We supply finished toys to a large toy company that reopens the price every year. It wants a talkback voice changer toy robot for children from three years: a small standing figure that records a phrase and plays it back in a changed voice. The character has a microphone for a head, a broad glowing face and stubby armoured limbs. The child pokes the face to change its colour and the voice effect. A separate control on the head starts a recording. The arms are posed by hand and stay where they are put.

This is a cheap toy. Unit cost weighs heavily, and nothing in it should tie us to a single source at the next price round.

It is played with indoors, on tables, carpets and beds. It gets poked, pulled and carried by whatever sticks out. Parents change the cell. The cell cover must need a tool, and its fastener must stay with the cover. A cell put in backwards must do no harm.

| Need | Target or limit |
|---|---|
| Yearly volume | 100,000 |
| Height, width, depth | at most 140, 115, 95 mm |
| Mass with cell | at most 160 g |
| Supply | one 1.5 V alkaline AAA cell (IEC LR03) |
| Poke that registers, anywhere on the face | at most 10 N |
| Hard poke or pull on the face; hard press on the record control | 70 N without damage |
| Pull on anything else a child can grip | 70 N, nothing comes off |
| Arms | swing at least 90° forwards and backwards |
| Standing | on an 8° slope, in any arm pose |
| Loudness of playback | at least 70 dB at 0.5 m |
| Left switched on, unused | still works after 6 months |
| Safety | ISO 8124-1, from 36 months |

---

**A heavy head on short legs**

The brief gives three hard cases: a child leaning on the face with 70 N, a child pulling at whatever sticks out with the same force, and a top-heavy figure on a soft bed. The volume and the price talks ask for moulded shells, catalogue electronics and few kinds of fastener.

The cell comes first because it is the longest part inside whose shape I cannot choose. With contacts and spring it needs a bay 51 mm long. Putting it in the torso would lower the centre of mass, but the torso is only about 30 mm high inside. An upright bay would add 21 mm and make the figure 144 mm tall, over the limit. Laid across, it would need a torso about 54 mm wide, with leads through the neck. The head is already 78 mm wide, so the cell lies across its back, 19 mm behind the axis, where a parent can reach it.

The speaker follows the same logic. At chest height the torso is about 31 mm wide, so a 28 mm speaker is the most it could take, with 60% of the area of a 36 mm one. I put a 36 mm speaker under the crown, firing up. All nine wires then stay in the head and none crosses a moving joint.

The price is balance. I estimate the centre of mass at 75 mm up and 1.5 mm behind the axis. The sole ends 17.4 mm behind the axis, so the figure tips backwards at atan(15.9/75) = 12°. With the arms back and the play in the legs taken up I expect 11°. The hips, ankles and neck are therefore fixed; only the shoulders turn.

**A face that must not jam**

The whole face is the button, and a child will poke it on the cheek. Short pegs at the corners are the obvious guide. With friction of 0.35, a guide of length L locks when the push is more than L/(2 × 0.35) off centre. A 10 mm peg guide locks at 14 mm, while the face's top corners lie about 35 mm from the middle. One central stem in a guide 32 mm long locks only at 46 mm, so I use that, with two small tongues to stop it rolling.

The stem belongs to a clear polycarbonate plate that follows the face, 1.5 mm thick. A translucent silicone skin wraps the plate's rim, and two inner beads keep it from being drawn off. Two groups of LEDs, not in the model yet, will shine through windows in a white ABS inner frame, which is also the reflector and carries the guide. The beads will dim the outer rim of the glow a little.

The spring is compressed 3 mm at rest: 3 × 0.4 N/mm = 1.2 N. At the click, about 1.5 mm in, it gives 1.8 N and the switch 1.6 N, so 3.4 N in the middle. On a dry stem, friction would raise that to an estimated 8 N on a cheek and 3.4/(1 − 35/46) = 14 N at the top corners, which is too much. The stem therefore gets a PAO grease sold for use on both polycarbonate and ABS. At an assumed friction of 0.2 it locks only at 32/(2 × 0.2) = 80 mm, so a cheek takes about 5 N and the corners 3.4/(1 − 35/80) = 6 N. A silicone buffer meets the switch after 0.8 mm and absorbs the overtravel. At 2 mm, four feet on the plate land on bosses of the front frame, so most of a hard poke goes into the shell and not into the circuit board.

A pull runs through a washer-head screw in the stem. The stem's smallest section is about 15 mm², so 70 N gives 5 MPa there. The inner frame is the weak link. Even with ribs 6 mm high I estimate 37 MPa, against about 42 MPa for ABS. A pull on one cheek also bends the stem and loads the frame unevenly. That isn't worked out yet, and may call for a thicker stem and higher ribs.

**A microphone that is safe to hold**

Real woven wire would look right, but it has cut ends at the rim and needs forming and clamping. I mould the dome in ABS with a weave in relief, 1.9 mm pitch, and paint it gunmetal. Below 111 mm the sides are too steep to draw upwards, so four slides form the weave there. That is an expensive tool, but it leaves one piece with no cut ends. Holes of 0.9 mm over the speaker and the microphone let sound through. A foam gasket, squeezed from 2 to 1.4 mm, seals the speaker to its own holes, and a silicone sleeve does the same for the microphone.

The record key sits at the back of the dome on the same kind of buffer and switch. After 1 mm its flange lands on two ribs of the deck, the floor of the dome. Seventy newtons on one rib alone is about 11 MPa.

The deck hooks under lips in both head shells, so the crown needs no screws from outside. The side hooks overlap the lips by 1.8 to 2.4 mm. Float can take 0.5 mm of that, and bending under a 70 N pull an estimated 0.4 to 0.7 mm. With 1 mm less overlap, little or nothing would be left at the narrow end.

**Power from one small cell**

A bought step-up module makes 3.3 V. A 32 ohm speaker across a bridge draws at most 3.3/32 = 0.10 A and takes 3.3²/(2 × 32) = 0.17 W on a full sine. Sixteen ohms would be louder but would double the speaker's current, and the cell already gives about 0.35 A in play. Peaks reach 0.7 A, above the slide switch's 0.5 A rating. They are short, but that miss stays open: the switch must give way to one rated above 0.7 A, which then needs an endurance test.

Two identical stamped contacts stand in grooves of the rear shell. Lips beside the plus contact stand 0.5 mm prouder than its dimple, so a reversed cell touches plastic. The door has an M2 screw held by an O-ring.

**Body and limbs**

Shells are gloss ABS, 1.5 mm thick, injection moulded and split front to back. A one-piece boot drawn upwards would catch on its ankle discs and on the shin guard that overhangs the toe, so boots and thighs are halves too. Arms, ears and chest are compression-moulded silicone: they bend instead of breaking, and each is trapped by a flange behind the shell. Three pips on each arm's waist are squeezed 0.25 mm in the bore and hold the pose. A 13 mm neck post runs down to a cradle in the crotch, because a short stub would put the head's leverage into the thin collar.

One size of tapping screw, 2 × 6, does everything except the door: 25 plain and one with a washer head.

**Closing it up**

Thighs, boots and sole go together first, then the torso closes over chest, neck, arms and legs. The crown is built as a unit, and the face, inner frame and main board are built into the front frame. The stem is greased before the inner frame slides over it. The rear shell slides on the neck, the crown hooks on, and both plugs go in while the head stands 25 mm open. It is tested in that state, then four screws close it. A parent only ever opens the door.

**Against the brief**

- Size: met, 123 × 104 × 83 mm, with the arms anywhere in their swing.
- Mass: about 130 g by estimate; to be weighed.
- Supply: met, one LR03 cell.
- Poke force: 3.4 N in the middle, about 5 N on a cheek and 6 N at the top corners by estimate, with the stem greased. The friction of 0.2 is assumed, so this is to be tested, also after wear.
- 70 N on face and record key: to be tested on first mouldings. In a pull the inner frame has the least margin, and the off-centre case must be worked out first. Under a poke the front frame could begin to yield at about 50 N if the load came through the switch instead of the feet, so the buffer must be soft enough for the feet to land well before that.
- 70 N pull elsewhere: to be tested, on the crown and on the rest. At worst the crown's side hooks keep 1.8 − 0.5 − 0.7 = 0.6 mm of their overlap by estimate.
- Arms: met, 128° forwards and 134° backwards. Their holding friction is to be tested.
- 8° slope: 11° by estimate; to be tested.
- Loudness: about 78 dB by estimate; to be tested, also with the cell down at 1.1 V, where the module has little to spare.
- Six months switched on: I estimate 0.07 mA asleep, so 1,000 mAh lasts over a year; to be tested.
- ISO 8124-1: to be tested. The tool-only door and captive screw are in place.
- Volume: moulding, pressing and stamping suit 100,000 a year, but cavities, cycle times and assembly hours have to be worked out to show it. Unit cost: not costed. The many shells and the dome's slides are where the next price round will look.
- Voice, colours and free choice of source: not shown. The controller, its amplifier and the LEDs aren't in the model yet; they must be chosen, and a second source named for them, the step-up module and the speaker.

design.py (build123d, millimetres) builds the pieces and their assembly, and ends with product, the parts list, where each made piece names the folder of its shop programs. Its other words: bodies: what moves as one, the first standing still; joins: how the copies of a body hold; joints: a tree, each at 0 in the pose drawn; after: joints that move first; holds_by: the pair that keeps a setting, or hand, or load; stops: copies that meet at the end of a range; followers: pushed along until they touch; springs: their two ends; cables: drawn only; order: each copy with the way it comes from, and how far; show: about six seconds of the product at work; comes_out: pulls right out; bends: pressed aside as the other moves; yearly: how many are made in a year; spec: the ratings, loads, sizes and flows of such a product; turn: leaves its place by turning. Part 1 of 3:

FILE: design.py
"""Talkback voice changer toy robot: one AAA cell, a lit face that is also its button, and a speaker under the dome."""

import math
from functools import cache

from build123d import *
from build123d.topology.shape_core import SkipClean


# Shells are drawn at their height above the floor, about the figure's axis or their seam; the face looks along -y.
WALL = 1.5
DRAFT, ROUND_DRAFT = 0.6, 0.9
PLAY = 0.1
LEAD, TIP = 0.4, 0.3  # lead-ins: the funnel of a hole and the chamfer of a peg

# Bosses for 2 x 6 tapping screws
SCREW_D, SCREW_L = 2, 6
PILOT_D, CLEAR_D, BOSS_D, WELL_D, TUBE_D = 1.6, 2.3, 4, 4.4, 6.8
PC_PILOT_D = 1.75  # polycarbonate cracks round a tighter pilot
SPIGOT, SHORT = 1.6, 0.2  # a spigot stops that much short where its screw clamps a third piece
FIN = 1.3
ROOT_R = 0.7  # where walls meet

# Head bowl: radius, height
BOWL = [(4, 62.9), (10, 63.4), (18, 65.2), (24, 67.4), (28, 69.6), (32.3, 73.2), (36, 78.3), (38, 85), (38.7, 92), (38.9, 100)]
HEAD_TOP = 96.9
HEAD_SEAM = -3
FACE_EDGE, FACE_EDGE_R, FRAME_TUCK = -18.2, 1.2, 2  # ahead of the seam the bowl turns about an axis that lies that much further back
WINDOW_LAND = 0.7
LIP_X, LIP_Y = 33, 32  # lips that the deck hooks under
LIP_EDGE = [(LIP_X + 0.6, HEAD_SEAM - 1), (LIP_X - 0.8, 21)]  # the lips close in, so that the moulds shut off at an angle
EAR_SCREW, YOKE_SCREW, FRAME_SCREW = (29.6, 86.5), (12, 70.9), (24.5, 77)
EAR_RIBS, YOKE_RIB, FRAME_RIB = (-50, 0, 50), -75, -40  # directions of the ribs that carry their bosses
HEAD_SCREWS = [EAR_SCREW, YOKE_SCREW]
BOSS_FRONT = -14

# Face
# Rows: depth ahead of its rim, half width, height of the chin
FACE = [(-3.5, 33.2, 67.1), (0, 31.8, 67.4), (4.4, 30.1, 67.8), (8.8, 28.1, 68.6), (13.2, 25.2, 70.6), (16.5, 21.4, 74.1), (19.1, 16.3, 79.7), (20.8, 10.5, 86.6), (21.6, 5.9, 92.5), (21.9, 2.2, 97.2)]
FACE_TOP = 96.7
SKIN = 1.3
BEAD_W, TOP_BEAD, RIM_BEAD = 3.5, (22, 1.3), (91.8, 2)  # width inside the plate; half length and height at the brow; top and depth along the rim
PLATE_RIM, PLATE_TOP = FACE_EDGE + WINDOW_LAND, FACE_TOP - SKIN
PLATE_GATE_X, GATE_RELIEF = 29.4, 0.6
FACE_TRAVEL, FACE_PLAY = 2, 0.3
EYE_X, EYE_Z, EYE_W, EYE_H = 15, 82.8, 19.8, 20.6
EYE_GROOVE, EYE_GROOVE_W, EYE_RISE = 0.4, 0.7, 2.2
STEM_Z, STEM_D, STEM_BORE, STEM_END = 83, 5.2, 3.1, 7
GUIDE_FRONT, GUIDE_D = -25, (9.2, 8.4)  # outside at its front and at its back
SPRING_SEAT, SPRING_D, SPRING_WIRE, SPRING_FREE = -32, 8.2, 0.5, 10
WASHER_HEAD_D, WASHER_HEAD_H = 7, 1.8
FACE_FEET, FOOT_D = [(EAR_SCREW[0] - 1.5, EAR_SCREW[1]), (YOKE_SCREW[0], YOKE_SCREW[1] + 0.8)], 2.6
TONGUE, TONGUE_W, TONGUE_T = (27, 93.6), 3, 1.6
SWITCH_Z, PIN_D, BUFFER_GAP, BUFFER_NOSE, BUFFER_CUP = 92, 3, 0.8, 4, 3
FRAME_Y, FRAME_RISE = -6.5, 6  # front of the inner frame and the height of its ribs
FRAME_EDGE = [(3.2, 68.9), (8.5, 74.3), (16.5, 74.3), (18, 71), (24, 72.6), (28, 76), (28, 79), (24.4, 82), (24.4, 91.3), (30.4, 91.3), (30.4, 96.4)]
LIGHT_X, LIGHT_WINDOW = 12.5, (6.2, 20.6, 76.6, 89.2)

# Boards, switches and plugs
BOARD_EDGE = [(16.4, -8.4), (16.4, -11.6), (26.4, -11.6), (29.4, -8.6), (29.4, -1.5), (25, -1.5), (25, 13)]  # about the stem
BOARD_T, BOARD_Y, BOARD_SCREW_X, BOARD_HOLE_D, BOARD_EYE_D = 1, -1, 8.5, 2.2, 9.4
BOARD_REST, REST_D = (23.5, 94.6), 2
TACT_W, TACT_BODY, TACT_H, TACT_TRAVEL = 6, 3.5, 5, 0.25
KEY_BOARD, KEY_SCREW_X, KEY_BOARD_Z = (22, 13), 8, 103
PAD_PITCH, KEY_PADS = 2.5, (-4.5, -4.8)
PLUG_Z, PLUG_GRIP = 93, 0.06
CELL_PLUG = (18, 2, 2, (5.9, 4.5, 6), 8)  # JST PH: x, ways, pitch, size of the socket, height when mated
CROWN_PLUG = (-18, 6, 1.5, (10.5, 3.5, 4.5), 5.6)  # JST ZH
MODULE_X, MODULE_PINS_Z, MODULE_PITCH, MODULE = 19, 85.5, 2.54, (8.9, 11.4)  # the step-up module, on a header of three pins
FORK_X, FORK_Z, FORK_GAP, FORK_L = 14, 85, 1, 4
CLIP_AT, CLIP_ROOM = (8, 5.6), (3.4, 2.2)
SLIDE_Z, SLIDE_Y, SLIDE_HOLES, SLIDE_TRAVEL, SLIDE_EAR = 92, 30.5, 15, 3, 0.5

# Bay for an IEC 60086 LR03 (AAA) cell
CELL_D, CELL_L, CELL_Y, CELL_Z = 10.3, 44.3, 19, 81.5
BAY_L, BAY_H = 51, 11.2
BAY_FLOOR = CELL_Y - BAY_H / 2
CONTACT_T, CONTACT_W, CONTACT_H, CONTACT_TANG, CONTACT_CORNER = 0.3, 9, 9, 3, 2
CONTACT_BEND, CONTACT_TAB, CONTACT_EYE, CONTACT_EYE_D = 0.15, 2.8, 1.3, 0.8
DIMPLE_TOP, DIMPLE_H = 1.5, 0.9
GROOVE, LIP_GAP, POLARITY_RIB = 0.45, 6.4, 0.5
CELL_SPRING_D, CELL_SPRING_WIRE, CELL_SPRING_FREE = 4.2, 0.4, 8  # its end lands within the LR03's least minus pole, 4.3 across
CELL_SPRING_L = BAY_L - 2 * CONTACT_T - DIMPLE_H - CELL_L
DOOR_SCREW_Z, DOOR_SEAT, DOOR_SCREW_L = 71.4, 22.5, 10
KEEPER_ROOM, NUT_SEAT = 18.3, 16.5
RIBBON_X, RIBBON_W, RIBBON_T = 5, 7, 0.15

# Ring, dome and deck
RING_R, RING_BORE, RING_Z, RING_TOP = 41.4, 37.9, 97, 106
RING_FLANGE_R, DOME_SEAT, DECK_R = 34.5, 104, 39.15
DOME_R, DOME_RISE, DOME_Z, DOME_SHOULDER = 37.1, 19.1, 103, 12.5
DOME_CROWN = (DOME_RISE ** 2 + DOME_R ** 2 - 2 * DOME_R * DOME_SHOULDER) / (2 * (DOME_RISE - DOME_SHOULDER))
DOME_KNEE = math.asin((DOME_R - DOME_SHOULDER) / (DOME_CROWN - DOME_SHOULDER))
WEAVE_PITCH, WEAVE_WIRE, WEAVE_RISE = 1.9, 0.9, 0.6
WEAVE_HEM = 104.7  # it ends inside the ring
WEAVE_LEAN, WEAVE_DRAFT, WEAVE_SPLIT = 0.45, 1, 111  # four slides form the weave below this height
SOUND_HOLE_D = 0.9
DOME_SCREW_R = 30.5
KEY_Y, KEY_W, KEY_L, KEY_BEZEL, KEY_RISE = 23, 22, 9, 2, 1.1
KEY_SEAT, KEY_TRAVEL, KEY_FLOAT, KEY_STOP_X = 111.6, 1, 0.2, 12.2
SPEAKER_D, SPEAKER_H, SPEAKER_RIM, SPEAKER_Y, SPEAKER_TOP, SPEAKER_TAGS = 36, 5, 2.5, -4, 112.5, 12.5
GASKET_W, GASKET_T, GASKET_SQUEEZE, HORN_D = 3, 2, 0.6, 32.4
MIC_D, MIC_H, MIC_AT, MIC_SEAT = 6, 2.7, (-22.2, 11.1), 106.5
SLEEVE_D, SLEEVE_H, SLEEVE_FLOOR, SLEEVE_SQUEEZE = 8, 5, 1, 0.4
SIDE_HOOK, REAR_HOOK_X = 8, 14
SIDE_TOE, REAR_TOE = 3, 1.4  # how far the hooks' toes reach
RING_KEY_W, RING_KEY_H, RING_KEY_DRAFT = 1.5, 1.5, 10

# Ears and arms: two ends of a diameter (x, y, z), the half thickness and the yaw of each section
EAR_Z, EAR_ROOT, EAR_INNER = 85.8, (13.4, 11.8), 33.3
EAR_FLANGE = (2.3, 1.6, 32)  # how far it stands out sideways and upwards, and its inner face
EAR_LUG_D, EAR_SEAT, EAR_SQUEEZE = 9.2, -9.9, 0.2
EAR = [
    ((39.7, -3, 91.9), (38.8, -3, 79.8), 6.7, 0),
    ((44, -2.5, 93.1), (40.1, -3, 79.7), 6.3, 5),
    ((48.5, -1.6, 94.3), (41, -3, 79.8), 5.6, 11),
    ((51.2, -1, 94.5), (41.8, -3, 80), 4.8, 16),
    ((51.8, -0.9, 93.5), (42.6, -2.9, 80.5), 4, 18)]
EAR_SCOOP = (15, 7, 1.3)  # length and width of the scoop's cutter, and how far out it stands
SHOULDER_Z, ARM_ROOT_D = 54, 9.8
ARM_SEAT, ARM_WAIST_END, ARM_WAIST_D, ARM_FLANGE_D, ARM_FLANGE_T = 12.4, 14.8, 6.1, 11.6, 3.2
ARM_PLAY, ARM_PIP_R, ARM_SQUEEZE = 0.15, 0.8, 0.25
# The arm runs on into a mitten. Rows: outer and inner end (x, z) of a section, its half thickness, and how far its thickest line lies from its outer end
ARM = [
    ((16.4, 58.4), (16.4, 49.6), 4.4, 4.4),
    ((18.6, 57.4), (17.9, 49.4), 4.2, 4),
    ((21.2, 55), (19.3, 48), 4, 3.6),
    ((23.9, 51), (21, 45.7), 3.7, 3.1),
    ((26.5, 45.8), (22.7, 42.6), 3.5, 2.8),
    ((29.2, 40.6), (23.7, 38.9), 3.7, 3.1),
    ((31.2, 36.8), (23.7, 36), 4.1, 3.7),
    ((32.5, 34.4), (23.2, 33.8), 4.3, 4.2),
    ((33.2, 32.8), (23, 32.1), 4.45, 4.4),
    ((33.6, 31.6), (23.8, 30.9), 4.5, 4.5),
    ((33.9, 30.5), (25.5, 30.5), 4.55, 4.55),
    ((34.05, 29.4), (27.1, 29.9), 4.6, 4.6),
    ((34.1, 28.3), (26.8, 28.6), 4.6, 4.6),
    ((34, 27.2), (25.2, 27.6), 4.6, 4.6),
    ((33.8, 26.1), (24.4, 26.2), 4.55, 4.6),
    ((33.3, 24.8), (24.4, 24.7), 4.3, 4.4),
    ((32.5, 23.5), (25, 23.4), 3.6, 3.7),
    ((31.4, 22.55), (26.1, 22.5), 2.55, 2.65),
    ((30.2, 22), (27.2, 22), 1.45, 1.5),
    ((29.2, 21.85), (28.2, 21.85), 0.5, 0.5)]
PALM = 0.3  # how much fuller than an ellipse its inner side is

# Neck
NECK_Y, NECK_D = -1, 13
NECK_BOTTOM, NECK_CRADLE = 32.5, (33, 35)
NECK_FLANGE, NECK_FLANGE_Z = 16, 65.6
YOKE = [(4.6, 67.1), (8.6, 74.3), (15.5, 74.3), (15.8, 67.8)]

# Torso, about the body's seam: height, half width, depth in front of the seam
BODY_SEAM = 1.5
TRUNK = [(26, 18.2, 8.6), (32, 19.2, 11.6), (36, 19.6, 13.2), (39.5, 19.2, 13.6), (44, 17.2, 13.5), (49, 15.6, 13), (55, 14.6, 12.2), (59.5, 14.2, 11.3), (64, 13.8, 10.1)]
BACK_DEPTH = 0.88
CROTCH, HEM, TRUNK_TOP = (8.6, 28.6), (18.2, 37.2), 61.7
CROTCH_R, GROIN_R, HEM_CORNER_R, HEM_R, SHOULDER_R = 3.6, 1.2, 4, 1, 3.2
TRUNK_TAPER = 4
CHEST_WINDOW = [(4.4, 36.5), (8, 46.4), (12.2, 49.3), (12.2, 56.3), (7.2, 58.8), (5.6, 57.3)]
BREASTPLATE = [(4.3, 31.2), (6.9, 35.2), (6.6, 36.8), (10.4, 38.9), (13.4, 38.9), (14.7, 40.4), (13, 45), (12.6, 47.6), (13.5, 49), (13.3, 59), (12.6, 65)]
BACKPLATE = [(6, 40), (11, 48.6), (13.5, 49.6), *BREASTPLATE[-2:]]
COLLAR = [(56.5, 9.5, 12.7), (63.5, 8.6, 13.4)]  # rows as the trunk's
COLLAR_BOTTOM, COLLAR_TOP, COLLAR_TAPER = 57.3, 62.8, 3
COLLAR_BACK = 0.55
NECKLINE, NECKLINE_R = [(5.2, 59.9), (9, 64.5), (9, 72)], 4.5
PANEL_VENT = [(9.6, 39.9), (11.7, 40.1), (12.6, 41.7), (11.5, 44.3)]
BELT_GROOVE, PANEL_GROOVE, GROOVE_W = ((5.2, 37.6), (7.8, 34.3)), ((11.3, 44.1), (13.4, 44.8)), 0.5
PLATE_RISE, ENGRAVE, EDGE_R, CHEST_WINDOW_R = 0.6, 0.4, 0.45, 0.9
RIVET, RIVET_D = (15.6, 39.4), 1.4
SOCKET_X, SOCKET_R, SOCKET = 17.5, 1, [(10.5, 9.2, 7.4), (14.5, 7.6, 6.9), (17.8, 6.9, 6.6)]  # x, half depth, half height
TORSO_SCREW, NECK_SCREW_Z, NECK_BOSS_END = (11.6, 44), 57.6, 3.2
CHEST_FLANGE = [(5.9, 35.3), (6.2, 38.6), (8.2, 41), (14.4, 41), (14.4, 47.4), (12.2, 47.6), (12.2, 58.4), (7.2, 59.6), (5.4, 58.3), (3, 58.3), (3, 57.1)]
CHEST_RIB = (5, 38.5, 55)  # width, bottom, top
CHEST_PAD, CHEST_BACK, CHEST_SQUEEZE = (7.8, 51, 58.2), -6.3, 0.3  # x, bottom, top

# Thighs, about the body's seam
HIP_X, HIP_Z, HIP_R, HIP_W = 13.1, 29.2, 7.7, 8.6
HIP_DISC = (5.9, 4.9, 2.1)  # radius at its base and at its face, rise
KNEE_PLATE = (6.6, 21.3, 30.1, 11.3)  # width, bottom, top, depth
THIGH_W, THIGH_BOTTOM, THIGH_TOP, THIGH_DEPTH = 7.6, 18.2, 30.9, (10.4, 6)
THIGH_SCREW, DOWEL_Z, DOWEL_D = (12.3, HIP_Z), 38, 2
PEG_W, PEG_L, PEG_FLANGE, PEG_FLANGE_T = 4.4, 9.2, 1.5, 1.7

# Boots, about their own seam. Rows: depth, inner x, outer x, height; the foot's end in the height of its upright band
BOOT_SEAM = 3.5
FOOT_FRONT = [(0, 1.3, 30.5, 9.9, 3.6), (4, 1.5, 30.3, 9.8, 3.45), (9, 1.75, 30.05, 9.65, 3.2), (15, 2.1, 29.6, 9.4, 2.6), (21, 2.9, 28, 8.8, 2), (25.5, 4.9, 25, 7.2, 1.8), (28, 7.6, 22, 4.4, 1.6)]
FOOT_REAR = [FOOT_FRONT[0], (4, 1.6, 29.8, 9.7, 3.5), (8, 2.8, 28.2, 9.3, 3.3), (11.5, 5.3, 25.7, 8.3, 3), (16, 9.5, 22, 5.5, 2.6)]
SHIN_FRONT = [(0, 5.2, 25.6, 20.6), (3, 5.35, 25.4, 20.45), (7, 5.6, 25, 20.2), (11, 5.9, 24.3, 19.7), (14.7, 6.3, 23.5, 18.4), (17.4, 6.6, 22.9, 16.3), (20.4, 6.9, 22.1, 12.4)]
SHIN_REAR = [SHIN_FRONT[0], (3.5, 5.5, 25.1, 20), (6.3, 6.1, 24.3, 18.8), (8.7, 7, 23.3, 16.4), (10.4, 7.8, 22.4, 13)]
SHIN_WAIST, SHIN_STEP = 11, 0.7
GUARD_LIP, GUARD_UNDERCUT = (19.6, 13.5), 42  # depth and height of the shin guard's lip, and how far the face under it leans back
SHIN_DIMPLES, SHIN_DIMPLE_D = [(9.1, 15.2), (19.8, 15.2)], 1.7
TOE_X, TOE_W, TOE_FLANK = 14.7, 11.2, 1.8
TOE = [(30.4, -1), (30.2, 3), (28.9, 6.6), (25.8, 9.3), (21.2, 11), (10, 11.9)]  # depth, height
TOE_RECESS = (7.4, 2.7, 6)  # width, bottom, top
ANKLES = [((25.3, 11.4), 22, 8.6, 3.6), ((5.4, 11.3), 170, 7.8, 2.7)]  # centre, direction, radius, rise
SHIN_SCREW, TOE_SCREW = (TOE_X, 13.8, -9.5, -16.6), (TOE_X, 5.4, -20, -27)  # x, z, end of the tube, floor of the pilot
BOOT_SCREWS, BOOT_TUBE_D, BOOT_RIM = [SHIN_SCREW, TOE_SCREW], 6.5, 0.3
HEEL_PEG, HEEL_PEG_D = (21, 3.9, 3), 2.4  # x, z, front of its lug
SOLE_T, BAR_W = 1.6, 7.6
LUG_T, THIGH_LUG_D = 2, 9


# Sketches and drafted bodies

def front_plane(y=0):
    return Plane((0, y, 0), x_dir=(1, 0, 0), z_dir=(0, -1, 0))


def both_sides(half):
    return [*half, *((-x, z) for x, z in reversed(half))]


def outline(points, radius=0, grow=0):
    with BuildSketch() as sketch:
        turn = sum(a[0] * b[1] - a[1] * b[0] for a, b in zip(points, [*points[1:], points[0]]))
        Polygon(*(points if turn > 0 else points[::-1]), align=None)
        if grow:
            offset(amount=grow, kind=Kind.INTERSECTION)
        if radius:
            fillet(sketch.vertices(), radius)
    return sketch.face()


def rect(x0, x1, z0, z1, radius=0):
    return outline([(x0, z0), (x1, z0), (x1, z1), (x0, z1)], radius)


def tapered(face, height, draft):
    solid = Solid.extrude(face, (0, 0, height))
    return solid.draft(solid.faces().sort_by(Axis.Z)[1:-1], Plane.XY, draft) if draft else solid


def drawn(face, y0, y1, draft=DRAFT):
    """An outline (x, z) at y0, drawn along y to y1 and narrowing by the draft."""
    solid = tapered(face, abs(y1 - y0), draft)
    return front_plane(y0) * (solid if y1 < y0 else solid.mirror(Plane.XY))


def raised(face, z0, z1, draft=1):
    """An outline (x, y) at z0, drawn along z to z1 and narrowing by the draft."""
    solid = tapered(face, abs(z1 - z0), draft)
    return Pos(0, 0, z0) * (solid if z1 > z0 else solid.mirror(Plane.XY))


def cone(start, end, d, draft, lead=0):
    """A round of diameter d at its start, which widens towards its end by the draft (or narrows, if that is negative).
    Its start may have a lead-in: positive for the funnel of a hole, negative for the chamfer of a peg."""
    way, slope = Vector(end) - Vector(start), math.tan(math.radians(draft))
    plane, far = Plane(start, z_dir=way), d / 2 + way.length * slope
    if lead:
        return plane * turned([(0, 0), (d / 2 + lead, 0), (d / 2 + abs(lead) * slope, abs(lead)), (far, way.length), (0, way.length)]).solid()
    return Solid.make_cone(d / 2, far, way.length, plane) if draft else Solid.make_cylinder(d / 2, way.length, plane)


def rod(x, z, d, y0, y1, draft=ROUND_DRAFT, lead=0):
    return cone((x, y0, z), (x, y1, z), d, draft, lead)


def pillar(x, y, d, z0, z1, draft=1, lead=0):
    return cone((x, y, z0), (x, y, z1), d, draft, lead)


def boss(x, z, tip, root):
    return rod(x, z, BOSS_D, tip, root, lead=-TIP)


def pilot(x, z, mouth, floor, d=PILOT_D):
    """It runs on to the boss's root, so that no thick lump is left to sink."""
    return rod(x, z, d + 0.06, mouth, floor, -DRAFT, LEAD / 2)


def fins(x, z, reach, root, shoulder, *turns):
    """Fins across a boss, whose ends are a shoulder."""
    return [drawn(Pos(x, z) * Rot(0, 0, turn) * rect(-reach, reach, -FIN / 2, FIN / 2), root, shoulder) for turn in turns]


def flare(face, y, way):
    """The lead-in of a slot whose mouth lies at y."""
    with BuildSketch() as mouth:
        add(face)
        offset(amount=LEAD, kind=Kind.INTERSECTION)
    return drawn(mouth.face(), y, y + way * (LEAD + PLAY), 45)


def block(x0, x1, y0, y1, z0, z1):
    return Solid.make_box(abs(x1 - x0), abs(y1 - y0), abs(z1 - z0), Plane((min(x0, x1), min(y0, y1), min(z0, z1))))


def pair(*shapes):
    return [s for shape in shapes for s in (shape, shape.mirror(Plane.YZ))]


def other_hand(piece):
    with BuildPart() as twin:
        add(piece)
        mirror(about=Plane.YZ, mode=Mode.REPLACE)
    return twin.part


def common(shape, *others):
    with BuildPart() as result:
        add(shape)
        for other in others:
            add(other, mode=Mode.INTERSECT)
    return result.part


def less(shape, *others):
    with BuildPart() as result:
        add(shape)
        add(others, mode=Mode.SUBTRACT)
    return result.part


def inset_curve(points, inset):
    """Points of a curve, moved to its left."""
    spline = Edge.make_spline([Vector(p) for p in points])
    ways = [spline.tangent_at(Vector(p)) for p in points]
    return [(x - inset * way.Y, y + inset * way.X) for (x, y), way in zip(points, ways)]


def arch(half, rise, fullness, lean):
    """A full curve from +half over rise to -half, whose sides lean in for draft and run on below the base."""
    points = []
    for angle in range(0, 91, 15):
        c, s = math.cos(math.radians(angle)), math.sin(math.radians(angle))
        r = (abs(c) ** fullness + s ** fullness) ** (-1 / fullness)
        points.append((r * c * (half - lean * r * s * rise), r * s * rise))
    points = [(half + 3 * lean, -3), *points]
    return [*points, *((-u, v) for u, v in points[-2::-1])]


def closed_curve(points):
    curve = Edge.make_spline([Vector(p) for p in points], parameters=list(range(len(points))))
    return Face(Wire([curve, Edge.make_line(points[-1], points[0])]))


def oval(top, bottom, half, yaw, fullness=2):
    """A section of a soft limb."""
    centre, up = (Vector(top) + Vector(bottom)) / 2, (Vector(top) - Vector(bottom)) / 2
    side = Vector(0, 1, 0).rotate(Axis.Z, -yaw)
    side = (side - up.normalized() * side.dot(up.normalized())).normalized() * half
    turns = [(math.cos(k * math.pi / 8), math.sin(k * math.pi / 8)) for k in range(5)]
    reach = [(abs(c) ** fullness + abs(s) ** fullness) ** (-1 / fullness) for c, s in turns]
    quarters = ((side, up), (up, -side), (-side, -up), (-up, side))
    return Wire([Edge.make_spline([centre + (a * c + b * s) * r for (c, s), r in zip(turns, reach)], [b, -a]) for a, b in quarters])


def arm_section(outer, inner, half, back):
    """Points round the front half of an arm."""
    outer, inner = (Vector(x, 0, z) for x, z in (outer, inner))
    centre, points = outer + (inner - outer).normalized() * back, []
    for c, s in ((math.cos(k * math.pi / 16), math.sin(k * math.pi / 16)) for k in range(17)):
        end, full = (outer, 0) if c > 0 else (inner, PALM)
        points.append(centre + ((end - centre) * abs(c) - Vector(0, half * s, 0)) * (1 + full * (c * s) ** 2))
    return points


def refined(points):
    """The same smooth line, with a further point between each two."""
    run = [3 * (points[0] - points[1]) + points[2], *points, 3 * (points[-1] - points[-2]) + points[-3]]
    return [p for a, b, c, d in zip(run, run[1:], run[2:], run[3:]) for p in (b, (9 * (b + c) - a - d) / 16)] + [points[-1]]


def lofted(sections, ruled=False):
    with BuildPart() as body:
        loft(sections, ruled=ruled)
    return body.part


def turned(points, axis=Axis.Z):
    """An outline in the plane XZ, revolved."""
    with BuildPart() as body:
        revolve(Plane.XZ * outline(points), axis)
    return body.part


def screw_tube(x, z, y, end, d=TUBE_D):
    """The rear half of a screwed joint: a tube that takes the front boss's spigot, and the holes through it."""
    seat = y + SPIGOT + WALL
    holes = [rod(x, z, BOSS_D + 3 * PLAY, y, y + SPIGOT, -2, LEAD), rod(x, z, CLEAR_D, y, seat + 1, 0), rod(x, z, d - TUBE_D + WELL_D, seat, end + 2)]
    return rod(x, z, d, y, end), holes


# Head

def revolved(points, seam):
    """A bowl through these points, closed above and below."""
    with BuildPart() as body:
        with BuildSketch(Plane.XZ.rotated((0, 0, seam))):
            with BuildLine():
                Spline(*points)
                Polyline(points[-1], (0, points[-1][1]), (0, points[0][1]), points[0])
            make_face()
        revolve(axis=Axis.Z)
    return body.part


@cache
def bowl(inset=0, seam=-90):
    return revolved(inset_curve(BOWL, inset), seam)


@cache
def front_bowl(inset=0, seam=-90):
    """It has the bowl's outline at the seam, and closes in a little faster towards the face."""
    tuck = (FRAME_TUCK - HEAD_SEAM) ** 2 - HEAD_SEAM ** 2
    return Pos(0, FRAME_TUCK) * revolved([(math.sqrt(r * r + tuck), z) for r, z in inset_curve(BOWL, inset)], seam)


@cache
def face_body(inset=0):
    """Full cheeks and chin: each section is the window's outline, less its play, drawn in towards the brow."""
    rim = bowl_section(WALL + FACE_PLAY, PLATE_RIM).edges().sort_by(SortBy.LENGTH)[-1]
    brow, (_, width, chin), depth = BOWL[-1][1], FACE[1], FACE[-1][0]
    curve = [rim @ (k / 16) for k in range(17)]
    sections = []
    for ahead, half, low in FACE:
        wide, high = half / width * (1 - inset / width), (brow - low) / (brow - chin) * (1 - inset / (brow - chin))
        points = [Vector(p.X * wide, PLATE_RIM - ahead * (1 - inset / depth), brow - (curve[0].Y - p.Y) * high) for p in curve]
        sections.append(Face(Wire([Edge.make_spline(points, parameters=list(range(17))), Edge.make_line(points[-1], points[0])])))
    return lofted(sections)


def bowl_section(inset, y):
    """The front bowl's outline (x, z) at y."""
    face = common(front_bowl(inset, 90), block(-50, 50, y, -50, 50, 110)).faces().filter_by(Plane.XZ).sort_by(Axis.Y)[-1]
    face = front_plane(y).to_local_coords(face)
    return face if face.normal_at().Z > 0 else -face


def head_half(end):
    return drawn(rect(-45, 45, 55, HEAD_TOP), HEAD_SEAM, end)


def ear_root(wider=0, higher=0):
    (width, height), x = EAR_ROOT, EAR_INNER
    return oval((x, HEAD_SEAM, EAR_Z + height / 2 + higher), (x, HEAD_SEAM, EAR_Z - height / 2 - higher), width / 2 + wider, 0, 2.6)


def ear_holes():
    return pair(Solid.extrude(Face(ear_root(PLAY, PLAY)), (15, 0, 0)))


def neck_hole(seam, z0, z1, way, d=NECK_D):
    """The neck's hole in the shell that lies on that side of a seam: round, and open straight towards the seam."""
    r, y = d / 2 + PLAY, NECK_Y
    hole = pillar(0, y, 2 * r, z0, z1, 0)
    if (y - seam) * way > 0:
        hole = hole.fuse(raised(outline(both_sides([(r + 0.2, seam - 2 * way), (r - 0.01, y + 0.2 * way)])), z0, z1, 0))
    return hole


def rib_outline(x, z, angle, width):
    return Pos(x, z) * Rot(0, 0, angle) * rect(0, 14, -width / 2, width / 2)


@cache
def face_window():
    """The front frame's opening, and the room behind it in which the face moves."""
    return lofted([front_plane(y) * bowl_section(inset, FACE_EDGE + WINDOW_LAND) for y, inset in ((FACE_EDGE - 0.3, WALL), (BOSS_FRONT, WALL + 0.08))], ruled=True)


def front_opening():
    """Between the front frame's lips."""
    step = -SIDE_HOOK - PLAY
    return outline(both_sides([(LIP_X - 1.5, BOSS_FRONT), (LIP_X - 1.1, step), (LIP_X, step), (LIP_X + 0.4, HEAD_SEAM + 1)]))


def make_front_frame():
    inside, front = front_bowl(WALL / 2), FACE_EDGE + WINDOW_LAND / 2
    with BuildPart() as frame:
        add(common(front_bowl(0, 90), head_half(FACE_EDGE)))
        fillet(frame.faces().filter_by(Plane.XZ).sort_by(Axis.Y)[0].edges().filter_by(GeomType.LINE, reverse=True), FACE_EDGE_R)
        add(front_bowl(WALL), mode=Mode.SUBTRACT)
        # Lips for the deck's hooks, with a step that sets the deck
        lip = less(drawn(rect(LIP_X - 2, 42, HEAD_TOP - WALL, HEAD_TOP + 1), front, HEAD_SEAM), raised(front_opening(), 90, 100, 0))
        add(pair(common(lip, inside, head_half(FACE_EDGE))))
        # Bosses on ribs, whose ends seat the ears, the neck's yoke and the inner frame; their fronts stop the face
        ribs = [drawn(rib_outline(*EAR_SCREW, turn, WALL), front, EAR_SEAT) for turn in EAR_RIBS]
        ribs += [drawn(rib_outline(*YOKE_SCREW, YOKE_RIB, 2), front, HEAD_SEAM - WALL), drawn(rib_outline(*FRAME_SCREW, FRAME_RIB, 2), front, FRAME_Y)]
        add(pair(*(common(rib, inside) for rib in ribs)))
        add(pair(common(boss(*EAR_SCREW, HEAD_SEAM + SPIGOT, front), inside)))
        add(face_window(), mode=Mode.SUBTRACT)
        add(pair(pilot(*EAR_SCREW, HEAD_SEAM + SPIGOT, BOSS_FRONT + WALL)), mode=Mode.SUBTRACT)
        add(pair(*fins(*YOKE_SCREW, TUBE_D / 2, BOSS_FRONT, HEAD_SEAM - WALL, YOKE_RIB + 90)))
        for (x, z), tip in ((YOKE_SCREW, HEAD_SEAM + SPIGOT - SHORT), (FRAME_SCREW, FRAME_Y)):
            add(pair(boss(x, z, tip, BOSS_FRONT)))
            add(pair(pilot(x, z, tip, BOSS_FRONT + WALL)), mode=Mode.SUBTRACT)
        # Pad under the neck's flange
        add(common(drawn(rect(-NECK_FLANGE / 2, NECK_FLANGE / 2, 62, NECK_FLANGE_Z), FACE_EDGE + 2, HEAD_SEAM), inside))
        add([*ear_holes(), neck_hole(HEAD_SEAM, 60, 67, -1)], mode=Mode.SUBTRACT)
    return frame.part


def bay_outline(grow=0):
    return rect(-BAY_L / 2 - grow, BAY_L / 2 + grow, CELL_Z - BAY_H / 2 - grow, CELL_Z + BAY_H / 2 + grow, ROOT_R + PLAY + max(grow, 0))


def bay_room(shrink=0):
    """The cell's bay, open to the back, and the pocket for the door's screw, which also opens downwards."""
    end = 42
    widen = (end - BAY_FLOOR) * math.tan(math.radians(DRAFT))
    tab = rect(-3.9 + shrink, 3.9 - shrink, DOOR_SCREW_Z - 8, CELL_Z, 2.5)
    bay = drawn(bay_outline(widen - shrink), end, BAY_FLOOR)
    return [bay if shrink else bay.fillet(ROOT_R, bay.faces().sort_by(Axis.Y)[0].edges()), drawn(tab, end, DOOR_SEAT)]


def make_rear_shell():
    inside, bay_front = common(bowl(WALL / 2), block(-50, 50, -20, 50, 50, HEAD_TOP - 0.5)), BAY_FLOOR - WALL
    with BuildPart() as shell:
        add(common(bowl(), head_half(45)))
        add(bowl(WALL), mode=Mode.SUBTRACT)
        # Cell bay, rounded into the bowl along its roof
        add(common(drawn(bay_outline(WALL + 0.3), 42, bay_front), inside))
        roof = shell.faces().sort_by_distance((0, CELL_Y, CELL_Z + BAY_H / 2 + WALL))[0]
        fillet(roof.edges().sort_by(Axis.Y)[-1], ROOT_R)
        # Lips for the deck's hooks
        lip = less(drawn(rect(LIP_X - 1, 42, HEAD_TOP - WALL - 0.1, HEAD_TOP + 1), 20, HEAD_SEAM), raised(outline(both_sides(LIP_EDGE)), 90, 100, 0))
        add(pair(common(lip, bowl(WALL / 2), head_half(45))))
        add(common(block(-25, 25, LIP_Y, 45, HEAD_TOP - WALL, HEAD_TOP), bowl(WALL / 2), head_half(45)))
        # Rails for the neck's flange
        half, top, mouth = NECK_FLANGE / 2 + PLAY, NECK_FLANGE_Z + WALL + PLAY, HEAD_SEAM + SHORT
        slot = rect(-half - 0.1, half + 0.1, NECK_FLANGE_Z - 0.1, top + 0.05)
        add(common(drawn(rect(-half - 1.6, half + 1.6, 62, top + 1.6), 22, mouth), inside))
        add([drawn(slot, HEAD_SEAM, NECK_Y + half), flare(slot, mouth - PLAY / 2, 1), drawn(rect(2 - half, half - 2, NECK_FLANGE_Z + PLAY, top - PLAY), NECK_Y, NUT_SEAT - 4)], mode=Mode.SUBTRACT)
        # Tower for the door's nut, bosses for the power switch, screw tubes
        for half, root, end in ((5.3, 42, DOOR_SEAT - WALL), (3.7, DOOR_SEAT, NUT_SEAT - 2)):
            add(common(drawn(rect(-half, half, DOOR_SCREW_Z - 5.2, CELL_Z, half / 3), root, end), inside))
        add(pair(common(boss(SLIDE_HOLES / 2, SLIDE_Z, SLIDE_Y, 42), inside)))
        tubes = [screw_tube(x, z, HEAD_SEAM, 40) for x, z in HEAD_SCREWS]
        add(pair(*(common(tube, inside) for tube, _ in tubes)))
        x, z = YOKE_SCREW
        add(pair(common(drawn(rect(x - 3.5, x + 3.5, z + 0.5, CELL_Z), 32, bay_front + 0.3), inside)))
        # Four fins steady the end of the face's guide, and back the stem under a hard poke
        add(fins(0, STEM_Z, GUIDE_D[1] / 2 + 2.6, bay_front + PLAY, STEM_END - 4, 45, -45))
        add(rod(0, STEM_Z, GUIDE_D[1] + 3 * PLAY, STEM_END - 4, STEM_END + 1.5 * PLAY, -ROUND_DRAFT, 2 * LEAD), mode=Mode.SUBTRACT)
        add(rod(0, STEM_Z, WASHER_HEAD_D + 0.6, STEM_END, STEM_END + WASHER_HEAD_H + FACE_TRAVEL + PLAY, -ROUND_DRAFT), mode=Mode.SUBTRACT)
        # Two forks grip the cell's leads
        for way in (1, -1):
            prong = drawn(rect(FORK_X - 1.5, FORK_X + 1.5, *sorted(FORK_Z + way * (FORK_GAP / 2 + t) for t in (0, FIN))), bay_front + PLAY, bay_front - FORK_L)
            add(pair(prong.chamfer(TIP, None, prong.edges().group_by(Axis.Y)[0])))
        add(bay_room(), mode=Mode.SUBTRACT)
        for _, holes in tubes:
            add(pair(*holes), mode=Mode.SUBTRACT)
        # The contacts slide into grooves behind four lips, which also carry the door and keep a reversed cell off the plus plate
        for way in (1, -1):
            lip = rect(BAY_L / 2 - CONTACT_T - DIMPLE_H - POLARITY_RIB, BAY_L / 2 + 1, *sorted(CELL_Z + way * h / 2 for h in (LIP_GAP - 0.1, BAY_H + 1.8)))
            add(pair(common(drawn(lip, BAY_FLOOR - 0.5, 30), bowl(WALL))))
        add(pair(contact_groove(), tang_slot(), pilot(SLIDE_HOLES / 2, SLIDE_Z, SLIDE_Y, SLIDE_Y + SCREW_L + SHORT)), mode=Mode.SUBTRACT)
        # A rib under the spring keeps the cell from knocking it over
        add(drawn(rect(1.5 - BAY_L / 2, CELL_SPRING_L - 1 - BAY_L / 2, CELL_Z - WALL / 2, CELL_Z + WALL / 2), BAY_FLOOR, CELL_Y - CELL_SPRING_D / 2 - PLAY))
        add(drawn(rect(-2.2, 2.2, CELL_Z, CELL_Z + BAY_H / 2 + 0.9), 42, 35), mode=Mode.SUBTRACT)  # clears the door's gate mark
        add([knob_slot(), *nut_pocket(), rod(0, DOOR_SCREW_Z, CLEAR_D, NUT_SEAT - 1, KEEPER_ROOM + 1, 0), rod(0, DOOR_SCREW_Z, 4.2, KEEPER_ROOM, DOOR_SEAT + 1)], mode=Mode.SUBTRACT)
        add([*ear_holes(), neck_hole(HEAD_SEAM, 60, NECK_FLANGE_Z + 0.5, 1)], mode=Mode.SUBTRACT)
    return shell.part


def contact_groove():
    reach = 16
    grow, half = reach * math.tan(math.radians(DRAFT)), CONTACT_W / 2 + PLAY
    return drawn(rect(BAY_L / 2 - GROOVE - grow, BAY_L / 2 + grow, CELL_Z - half - grow, CELL_Z + half + grow), BAY_FLOOR + reach, BAY_FLOOR)


def tang_slot():
    """It widens towards the floor's back, to clear the tang's bend."""
    wide = WALL * math.tan(math.radians(5))
    return drawn(rect(BAY_L / 2 - 1.05 - wide, BAY_L / 2 + wide, CELL_Z - CONTACT_TANG / 2 - wide, CELL_Z + CONTACT_TANG / 2 + wide), BAY_FLOOR - WALL, BAY_FLOOR, 5)


def knob_slot():
    return drawn(rect(-SLIDE_TRAVEL - 0.5, SLIDE_TRAVEL + 0.5, SLIDE_Z - 1.9, SLIDE_Z + 1.9, 0.5), 42, 35)


def nut_pocket():
    corner = 2 / math.cos(math.radians(30)) - 0.05  # ISO 4032 M2, 4 across flats
    hexagon = outline([(corner * math.cos(k * math.pi / 3), DOOR_SCREW_Z + corner * math.sin(k * math.pi / 3)) for k in range(6)])
    return [drawn(hexagon, NUT_SEAT - 2.5, NUT_SEAT, 0), flare(hexagon, NUT_SEAT - 2 - PLAY / 2, 1)]


def make_door():
    """Cell door."""
    panel, tab = bay_room(0.15)
    with BuildPart() as door:
        add(common(less(bowl(), bowl(WALL)), panel))
        add(common(tab, drawn(rect(-9, 9, 60, CELL_Z - BAY_H / 2 + 1.2), 42, DOOR_SEAT - 1, 1), bowl()))
        # Two ribs guide the door and cradle the cell
        rib = common(drawn(rect(13, 14.6, CELL_Z - BAY_H / 2 + 0.3, CELL_Z + BAY_H / 2 - 0.3), 38, CELL_Y + 3), bowl(WALL / 2))
        add(pair(less(rib, cone((0, CELL_Y, CELL_Z), (20, CELL_Y, CELL_Z), CELL_D + 0.6, 0))))
        # Two skirts stiffen it against prying
        for way in (1, -1):
            add(common(drawn(rect(-20.5, 20.5, *sorted(CELL_Z + way * (BAY_H / 2 - inset) for inset in (0.3, 1.7))), 38, 26), bowl(WALL / 3)))
        fillet(door.faces().sort_by_distance((0, BOWL[-3][0] - 2 * WALL, CELL_Z))[0].edges(), ROOT_R)
        add([rod(0, DOOR_SCREW_Z, CLEAR_D, DOOR_SEAT - 1, DOOR_SEAT + 2, 0), rod(0, DOOR_SCREW_Z, WELL_D, DOOR_SEAT + WALL, 42)], mode=Mode.SUBTRACT)
    return door.part


def eye_prism(inset=0):
    with BuildPart() as prism:
        with BuildSketch(front_plane(PLATE_RIM)), Locations((EYE_X, EYE_Z)):
            Ellipse(EYE_W / 2 - inset, EYE_H / 2 - inset)
        extrude(amount=FACE[-1][0] + EYE_RISE)
    return prism.part

def eye_lens():
    """A low lens that follows the cheek, and rises from the floor of its groove."""
    def point(u, v):
        u, v = u * math.sqrt(1 - 0.4 * v * v), v * math.sqrt(1 - 0.4 * u * u)
        line = Axis((EYE_X + u * EYE_W / 2, -50, EYE_Z + v * EYE_H / 2), (0, 1, 0))
        return face_body(EYE_GROOVE).find_intersection_points(line)[0][0] - Vector(0, EYE_RISE * (1 - u * u - v * v), 0)

    steps = [k / 4 for k in range(-4, 5)]
    crown = Face.make_surface_from_array_of_points([[point(u, v) for u in steps] for v in steps])
    return less(common(Solid.extrude(crown, (0, 2 * EYE_RISE, 0)), eye_prism(EYE_GROOVE_W)), face_body(SKIN / 2))


def ahead_of(y, top=FACE_TOP):
    return block(-45, 45, -45, y, 60, top)


def skin_notches(front=PLATE_RIM):
    """Where the plate's feet pass the skin's lip and its bead."""
    return pair(*(rod(x, z, FOOT_D + 0.5, front, 0, 0) for x, z in FACE_FEET))


def make_face_skin():
    (half, height), (top, depth) = TOP_BEAD, RIM_BEAD
    lining = less(face_body(SKIN + WALL), face_body(SKIN + WALL + BEAD_W))
    with BuildPart() as skin:
        # Behind the window it tapers, as its lead-in, and a lip wraps the plate's rim and its top edge
        add(common(face_body(), ahead_of(PLATE_RIM)))
        add(common(face_body().mirror(front_plane(PLATE_RIM)), block(-45, 45, PLATE_RIM, PLATE_RIM + SKIN, 60, FACE_TOP)))
        add([common(face_body(SKIN), ahead_of(PLATE_RIM, PLATE_TOP)), face_body(SKIN + WALL), *skin_notches()], mode=Mode.SUBTRACT)
        # Two beads inside the plate trap it: they are too thick to be drawn out past the deck and the window
        add(common(lining, block(-half, half, -45, PLATE_RIM, PLATE_TOP - height, FACE_TOP)))
        add(less(common(lining, block(-45, 45, PLATE_RIM - depth, PLATE_RIM + SKIN, 60, top)), *skin_notches(PLATE_RIM - depth)))
        # The lip is relieved over the stub of the plate's gate
        add(block(PLATE_GATE_X - 2, PLATE_GATE_X + 1, PLATE_RIM - 1.7, PLATE_RIM + 0.3, PLATE_TOP, PLATE_TOP + GATE_RELIEF), mode=Mode.SUBTRACT)
        # Eyes: a low lens in a groove
        add(pair(less(eye_prism(), face_body(EYE_GROOVE))), mode=Mode.SUBTRACT)
        add(pair(eye_lens()))
    return skin.part


def buffer_seat():
    return BOARD_Y - TACT_H - BUFFER_GAP - BUFFER_NOSE


def tongue_outline(grow=0):
    (x, z), w, t = TONGUE, TONGUE_W / 2, TONGUE_T / 2
    return rect(x - w - 2 * grow, x + w + 2 * grow, z - t - grow, z + t + grow)


def plate_cores():
    """The stem and the pin are cored from the front, under the skin; the pilot's core meets the stem's, and steadies it."""
    return [rod(0, STEM_Z, STEM_BORE, STEM_END - SCREW_L, -42), rod(0, SWITCH_Z, PIN_D - 1.8, buffer_seat() - 10, -42)]


def make_pressure_plate():
    """Carries the skin on one long stem, which cannot cock, and presses the face switch."""
    inside = face_body(SKIN + WALL / 2).fuse(block(-45, 45, PLATE_RIM + 1, 20, 60, FACE_TOP))
    with BuildPart() as plate:
        add(less(common(face_body(SKIN), ahead_of(PLATE_RIM, PLATE_TOP)), face_body(SKIN + WALL)))
        # Stem with fins that seat the spring, and the pin for the buffer
        for shape in (rod(0, STEM_Z, STEM_D, STEM_END, -40, lead=-LEAD), *fins(0, STEM_Z, SPRING_D / 2 + 0.5, -38, SPRING_SEAT, 45, -45), rod(0, SWITCH_Z, PIN_D, buffer_seat(), -40, lead=-TIP)):
            add(common(shape, inside))
        # Two tongues keep it from rolling, and four feet land on the front frame's bosses
        tongue = drawn(tongue_outline(), FRAME_Y + WALL + 0.5, -31, -DRAFT)
        add(pair(common(tongue.chamfer(TIP, None, tongue.edges().group_by(Axis.Y)[-1]), inside)))
        add(pair(*(common(rod(x, z, FOOT_D, BOSS_FRONT - FACE_TRAVEL, -32), face_body(SKIN + PLAY)) for x, z in FACE_FEET)))
        add([pilot(0, STEM_Z, STEM_END, STEM_END - SCREW_L - 1, PC_PILOT_D), *plate_cores()], mode=Mode.SUBTRACT)
    return plate.part


def make_switch_buffer():
    """Its soft nose closes a switch, and then takes up the button's travel as far as its stop."""
    bore, cup, root, tip = PIN_D / 2 - 0.25, PIN_D / 2 + 1.1, 1.8, 1.2
    with BuildPart() as buffer:
        add(turned([(0, 0), (bore, 0), (bore, LEAD - BUFFER_CUP), (bore + TIP, -BUFFER_CUP), (cup, -BUFFER_CUP), (cup, 0.3), (root, 1), (tip, BUFFER_NOSE), (0, BUFFER_NOSE)]))
    return buffer.part


def guide_bore():
    flank = (STEM_END - GUIDE_FRONT) * math.tan(math.radians(ROUND_DRAFT))
    return rod(0, STEM_Z, STEM_D + FACE_PLAY + 2 * flank, GUIDE_FRONT, STEM_END, -ROUND_DRAFT, TIP)


def make_inner_frame():
    """Reflector, with the face's guide and the board's bosses."""
    back, (x0, x1, z0, z1), top = FRAME_Y + WALL, LIGHT_WINDOW, FRAME_EDGE[-1][1]
    with BuildPart() as frame:
        add(drawn(outline(both_sides(FRAME_EDGE), 0.8), back, FRAME_Y, 1))
        add([rod(0, STEM_Z, GUIDE_D[0], GUIDE_FRONT, FRAME_Y), rod(0, STEM_Z, GUIDE_D[1], STEM_END, back, lead=-TIP)])
        add(pair(boss(BOARD_SCREW_X, SWITCH_Z, BOARD_Y, back), rod(*BOARD_REST, REST_D, BOARD_Y, back)))
        for half, level in ((TONGUE[0] - 3, top - PLAY - FIN), (FRAME_SCREW[0] - BOSS_D / 2 - 2 * PLAY, z0 - 0.7 - FIN)):
            add(drawn(rect(-half, half, level, level + FIN), FRAME_Y, FRAME_Y - FRAME_RISE))
        # Hollow post that keeps the door's nut in its pocket
        add(rod(0, DOOR_SCREW_Z, BOSS_D, NUT_SEAT - 2.2, back, DRAFT + 0.1))
        add(rod(0, DOOR_SCREW_Z, CLEAR_D - 0.1, NUT_SEAT - 2.2, FRAME_Y, DRAFT), mode=Mode.SUBTRACT)
        # Windows for the lights, and ways for the stem, the buffer, the tongues and the screws
        add(pair(drawn(rect(x0, x1, z0, z1, 2), FRAME_Y, back, 10)), mode=Mode.SUBTRACT)
        add([guide_bore(), rod(0, SWITCH_Z, PIN_D + 1.8, FRAME_Y, back, -1)], mode=Mode.SUBTRACT)
        add(pair(drawn(tongue_outline(0.2), FRAME_Y, back, 0), flare(tongue_outline(0.2), FRAME_Y, 1)), mode=Mode.SUBTRACT)
        add(pair(pilot(BOARD_SCREW_X, SWITCH_Z, BOARD_Y, FRAME_Y), rod(*FRAME_SCREW, CLEAR_D, back, FRAME_Y, 0, LEAD / 2)), mode=Mode.SUBTRACT)
    return frame.part


def ear_pin():
    """The room for the head's upper boss, which passes through the ear's lug, and for the tube that clamps it."""
    return rod(*EAR_SCREW, BOSS_D + 2 * PLAY, EAR_SEAT, 0, 0).fuse(rod(*EAR_SCREW, TUBE_D + 0.5, HEAD_SEAM + EAR_SQUEEZE, 40, 0))


def make_ear(hand=1):
    (top, bottom, *_), (length, width, lift), (wider, higher, inner) = EAR[-1], EAR_SCOOP, EAR_FLANGE
    with BuildPart() as ear:
        add(Solid.make_loft([Pos(x, 0, 0) * ear_root() for x in (0.2, 2.5)] + [oval(*row, fullness) for row, fullness in zip(EAR, (2.6, 2.4, 2.2, 2.1, 2.1))]))
        rim = ear.faces().filter_by(GeomType.PLANE).sort_by(Axis.X)[-1]
        along = (Vector(top) - Vector(bottom)).normalized()
        mouth = Plane(rim.center() - along * 0.6, x_dir=along, z_dir=rim.normal_at()).offset(lift)
        with BuildSketch(mouth) as scoop:
            Ellipse(length / 2, width / 2)
            split(bisect_by=Plane.XZ)
        revolve(axis=Axis(mouth.origin, along), mode=Mode.SUBTRACT)
        # Flange and lug inside the head
        flange = Solid.extrude(Face(Pos(inner - EAR_INNER, 0, 0) * ear_root(wider, higher)), (15, 0, 0))
        add(common(flange, front_bowl(WALL + 0.02), bowl(WALL + 0.02), block(0, 50, EAR_SEAT, 20, 70, 100)))
        add(rod(*EAR_SCREW, EAR_LUG_D, EAR_SEAT, HEAD_SEAM + EAR_SQUEEZE, 0))
        add(ear_pin(), mode=Mode.SUBTRACT)
        if hand < 0:
            mirror(about=Plane.YZ, mode=Mode.REPLACE)
    return ear.part


# Ring, dome and deck

def ring_key(grow=0):
    """A tooth under the ring's back, which stands in a notch of the deck's rim and keeps the ring from turning."""
    under, half = DOME_SEAT - WALL, RING_KEY_W / 2 + grow
    return raised(rect(-half, half, DECK_R - 2.3 - grow, DECK_R + 0.8), under, under - RING_KEY_H - 3 * grow, RING_KEY_DRAFT)


def make_ring():
    under = DOME_SEAT - WALL
    with BuildPart() as ring:
        with BuildSketch(Plane.YZ) as section:
            Polygon((RING_R, RING_Z), (RING_R - 0.6, RING_TOP - 1.6), (RING_R - 2.1, RING_TOP), (RING_BORE, RING_TOP), (RING_BORE - 0.1, DOME_SEAT), (RING_FLANGE_R, DOME_SEAT), (RING_FLANGE_R, under), (RING_R - 2.1, under), (RING_R - 1.8, RING_Z), align=None)
            fillet([v for v in section.vertices() if v.X > RING_R - 0.7 or v.Y > RING_TOP - 0.1], 0.5)
            for level, radius in ((under, ROOT_R), (DOME_SEAT, TIP)):
                fillet([v for v in section.vertices() if v.X > RING_FLANGE_R + 1 and abs(v.Y - level) < PLAY], radius)
        revolve(axis=Axis.Z)
        add(ring_key())
    return ring.part


def dome_point(slope, inset=0):
    """Radius and height of the dome where it has this slope: a wide crown, then a tight shoulder."""
    x, z, r = (0, DOME_Z + DOME_RISE - DOME_CROWN, DOME_CROWN) if slope <= DOME_KNEE else (DOME_R - DOME_SHOULDER, DOME_Z, DOME_SHOULDER)
    return x + (r - inset) * math.sin(slope), z + (r - inset) * math.cos(slope)


@cache
def dome_body(inset=0):
    rim = math.acos((DOME_SEAT - DOME_Z) / DOME_SHOULDER) if inset == 0 else math.pi / 2
    top, crown, knee, shoulder, edge = (dome_point(slope, inset) for slope in (0, DOME_KNEE / 2, DOME_KNEE, (DOME_KNEE + rim) / 2, rim))
    with BuildPart() as body:
        with BuildSketch(Plane.YZ):
            with BuildLine():
                ThreePointArc(top, crown, knee)
                ThreePointArc(knee, shoulder, edge)
                Polyline(edge, (0, edge[1]), top)
            make_face()
        revolve(axis=Axis.Z)
    return body.part


def on_dome(u, v):
    """The place of a point of the flat weave, once that is drawn over the dome."""
    run, way, crown = math.hypot(u, v), math.atan2(v, u), DOME_CROWN * DOME_KNEE
    r, z = dome_point(run / DOME_CROWN if run < crown else DOME_KNEE + (run - crown) / DOME_SHOULDER)
    return Vector(r * math.cos(way), r * math.sin(way), z)


def dome_pull(point):
    """The way in which the steel draws that forms this point of the dome's outside."""
    if point.Z > WEAVE_SPLIT:
        return Vector(0, 0, 1)
    return Vector(math.copysign(1, point.X), 0, 0) if abs(point.X) > abs(point.Y) else Vector(0, math.copysign(1, point.Y), 0)


def has_draft(flank):
    normal = (flank[1] - flank[0]).cross(flank[2] - flank[0]).normalized()
    return all(normal.dot(dome_pull(corner)) > math.sin(math.radians(WEAVE_DRAFT)) for corner in flank)


def weave_wire(u, v, weft):
    """Where one wire rides over another. It leans as little as gives every flank its draft, and is a little lower on a parting line"""
    along, across = on_dome(u + 0.5, v) - on_dome(u - 0.5, v), on_dome(u, v + 0.5) - on_dome(u, v - 0.5)
    normal = along.cross(across).normalized()
    along, across = (along, across) if weft else (across, -along)
    foot, crest = (WEAVE_PITCH - WEAVE_WIRE / 2 - 0.03, WEAVE_WIRE / 2), (WEAVE_PITCH / 3, WEAVE_WIRE / 6)  # half length and half width
    ends = [on_dome(u + k * foot[0] * weft, v + k * foot[0] * (not weft)) for k in (1, -1)]
    root = (ends[0] + ends[1]) / 2 - normal * 0.06
    low, flat = ([root + along * i * half[0] + across * j * half[1] for i, j in ((-1, -1), (1, -1), (1, 1), (-1, 1))] for half in (foot, crest))
    leans = sorted(((i * WEAVE_LEAN / 2, j * WEAVE_LEAN / 5) for i in range(-2, 3) for j in range(-5, 6)), key=lambda lean: math.hypot(*lean))
    for tenths in range(10, 0, -1):
        for forward, sideways in leans:
            shift = along * forward + across * sideways + normal * (WEAVE_RISE * tenths / 10)
            high = [corner + shift for corner in flat]
            flanks = [[low[k - 1], low[k], high[k], high[k - 1]] for k in range(4)]
            if all(has_draft(flank) for flank in flanks):
                return Solid(Shell([Face(Wire.make_polygon(face)) for face in (low[::-1], high, *flanks)]))


def key_outline(grow=0):
    return rect(-KEY_W / 2 - grow, KEY_W / 2 + grow, KEY_Y - KEY_L / 2 - grow, KEY_Y + KEY_L / 2 + grow, KEY_L / 2 + grow - 0.5)


def dome_screws():
    return [(DOME_SCREW_R * math.cos(a), DOME_SCREW_R * math.sin(a)) for a in (math.radians(45 + 90 * k) for k in range(4))]


def horns():
    """Centre, bore and lower edge of the dome's two collars, which seal the speaker and the microphone to their own holes."""
    return [((0, SPEAKER_Y), HORN_D, SPEAKER_TOP + GASKET_T - GASKET_SQUEEZE), (MIC_AT, MIC_D - 0.3, MIC_SEAT + SLEEVE_H - SLEEVE_SQUEEZE)]


def sound_holes():
    """Open meshes of the weave, over the speaker and over the microphone."""
    meshes = [on_dome(i * WEAVE_PITCH, j * WEAVE_PITCH) for i in range(-14, 15) for j in range(-14, 15) if i or j]
    places = [p for p in meshes if any(math.dist((p.X, p.Y), at) < bore / 2 - SOUND_HOLE_D + 0.15 for at, bore, _ in horns())]
    return [pillar(p.X, p.Y, SOUND_HOLE_D, p.Z - 2 * WALL, p.Z + WALL, 0) for p in places]


@cache
def weave():
    """The plain weave runs down into the ring, and spares the key's bezel. It stands in relief on a closed shell"""
    steps, bare = [(k + 0.5) * WEAVE_PITCH for k in range(-26, 26)], key_outline(KEY_BEZEL + 0.9)
    hem = pillar(0, 0, 2 * (DOME_R - 1), WEAVE_HEM - 0.2, WEAVE_HEM + 3, 80).fuse(pillar(0, 0, 3 * DOME_R, WEAVE_HEM + 1, DOME_Z + DOME_RISE, 0))
    wires = []
    for i, u in enumerate(steps):
        for j, v in enumerate(steps):
            place = on_dome(u, v)
            if math.hypot(u, v) < steps[-1] and place.Z > WEAVE_HEM + 0.2 and not bare.is_inside((place.X, place.Y, 0)):
                wire = weave_wire(u, v, (i + j) % 2)
                wires.append(common(wire, hem).solid() if wire.bounding_box().min.Z < WEAVE_HEM else wire)
    return wires


def make_dome(woven=True):
    under, top = DOME_SEAT - WALL, DOME_Z + DOME_RISE + 2
    with BuildPart() as dome:
        add(less(dome_body(), dome_body(WALL)))
        # Bezel and collar of the record key
        bezel = raised(key_outline(KEY_BEZEL), KEY_SEAT, top, 1)
        add(less(common(bezel, dome_body(-KEY_RISE)), dome_body(WALL / 2)))
        add(common(raised(key_outline(1.7), top, KEY_SEAT, 1), dome_body(0.3)))
        add(raised(key_outline(0.4), KEY_SEAT, top, 1), mode=Mode.SUBTRACT)
        for at, bore, edge in horns():
            add(common(less(pillar(*at, bore + 2.1, edge, top), pillar(*at, bore, edge, top, -1)), dome_body(WALL / 2)))
        for x, y in dome_screws():
            add(common(pillar(x, y, BOSS_D, under + 0.01, top, ROUND_DRAFT), dome_body(0.3).fuse(pillar(0, 0, 2 * RING_FLANGE_R, under, DOME_SEAT, 0))))
            add(pillar(x, y, PILOT_D + 0.06, under, under + 8.5, -DRAFT, LEAD / 2), mode=Mode.SUBTRACT)
        add(sound_holes(), mode=Mode.SUBTRACT)
        if woven:
            with SkipClean():
                add(weave(), clean=False)
    return dome.part


def key_buffer_seat():
    return KEY_BOARD_Z + BOARD_T + TACT_H + BUFFER_NOSE


def make_record_key():
    """It rests on its buffer, with its flange just clear of the dome; pressed home, the flange's two ears land on the deck."""
    top, flange, under = DOME_Z + DOME_RISE + 2, KEY_SEAT - KEY_FLOAT, KEY_SEAT - WALL
    with BuildPart() as key:
        add(common(raised(key_outline(0.2), flange, top, 1), dome_body(-KEY_RISE - 0.1)))
        add(raised(key_outline(1.3), under, flange, 1))
        add(raised(rect(-KEY_STOP_X - 1, KEY_STOP_X + 1, KEY_Y - 2.5, KEY_Y + 2.5, 1), under, flange, 1))
        add(common(raised(key_outline(-1.1), under, top, 1), dome_body(0.1)), mode=Mode.SUBTRACT)
        add(common(pillar(0, KEY_Y, PIN_D, key_buffer_seat(), top, lead=-TIP), dome_body(-0.5)))
    return key.part


def hook_places():
    """Each hook's frame (x outwards from the lip's edge), its half width and its toe's reach."""
    return [(Rot(0, 0, turn) * Pos(LIP_X - 0.3, 0), SIDE_HOOK, SIDE_TOE) for turn in (0, 180)] + [(Pos(x, LIP_Y - PLAY) * Rot(0, 0, 90), 2, REAR_TOE) for x in (REAR_HOOK_X, -REAR_HOOK_X)]


def clip_place():
    """The wires' clip hangs by its front, and opens to the back."""
    return Pos(*CLIP_AT) * Rot(0, 0, -90)


def hook_windows():
    """The core passes through them to form the toes of the hooks and of the wires' clip."""
    windows = [place * raised(rect(-0.3, reach + 0.7, -half - 0.5, half + 0.5), RING_Z + WALL + 1, HEAD_TOP - WALL - 0.15 - LEAD, 4) for place, half, reach in hook_places()]
    width, height = CLIP_ROOM
    return [*windows, clip_place() * raised(rect(-width / 2 - 1.8, width / 2 + 0.2, -2.5, 2.5), RING_Z + WALL + 1, RING_Z - height, 4)]


def gate_groove():
    """Clears the gate marks on the shells' upper edge."""
    return raised(rect(LIP_X + 2.3, LIP_X + 5.8, HEAD_SEAM - 2, 20), RING_Z - 0.5, RING_Z + 0.5)
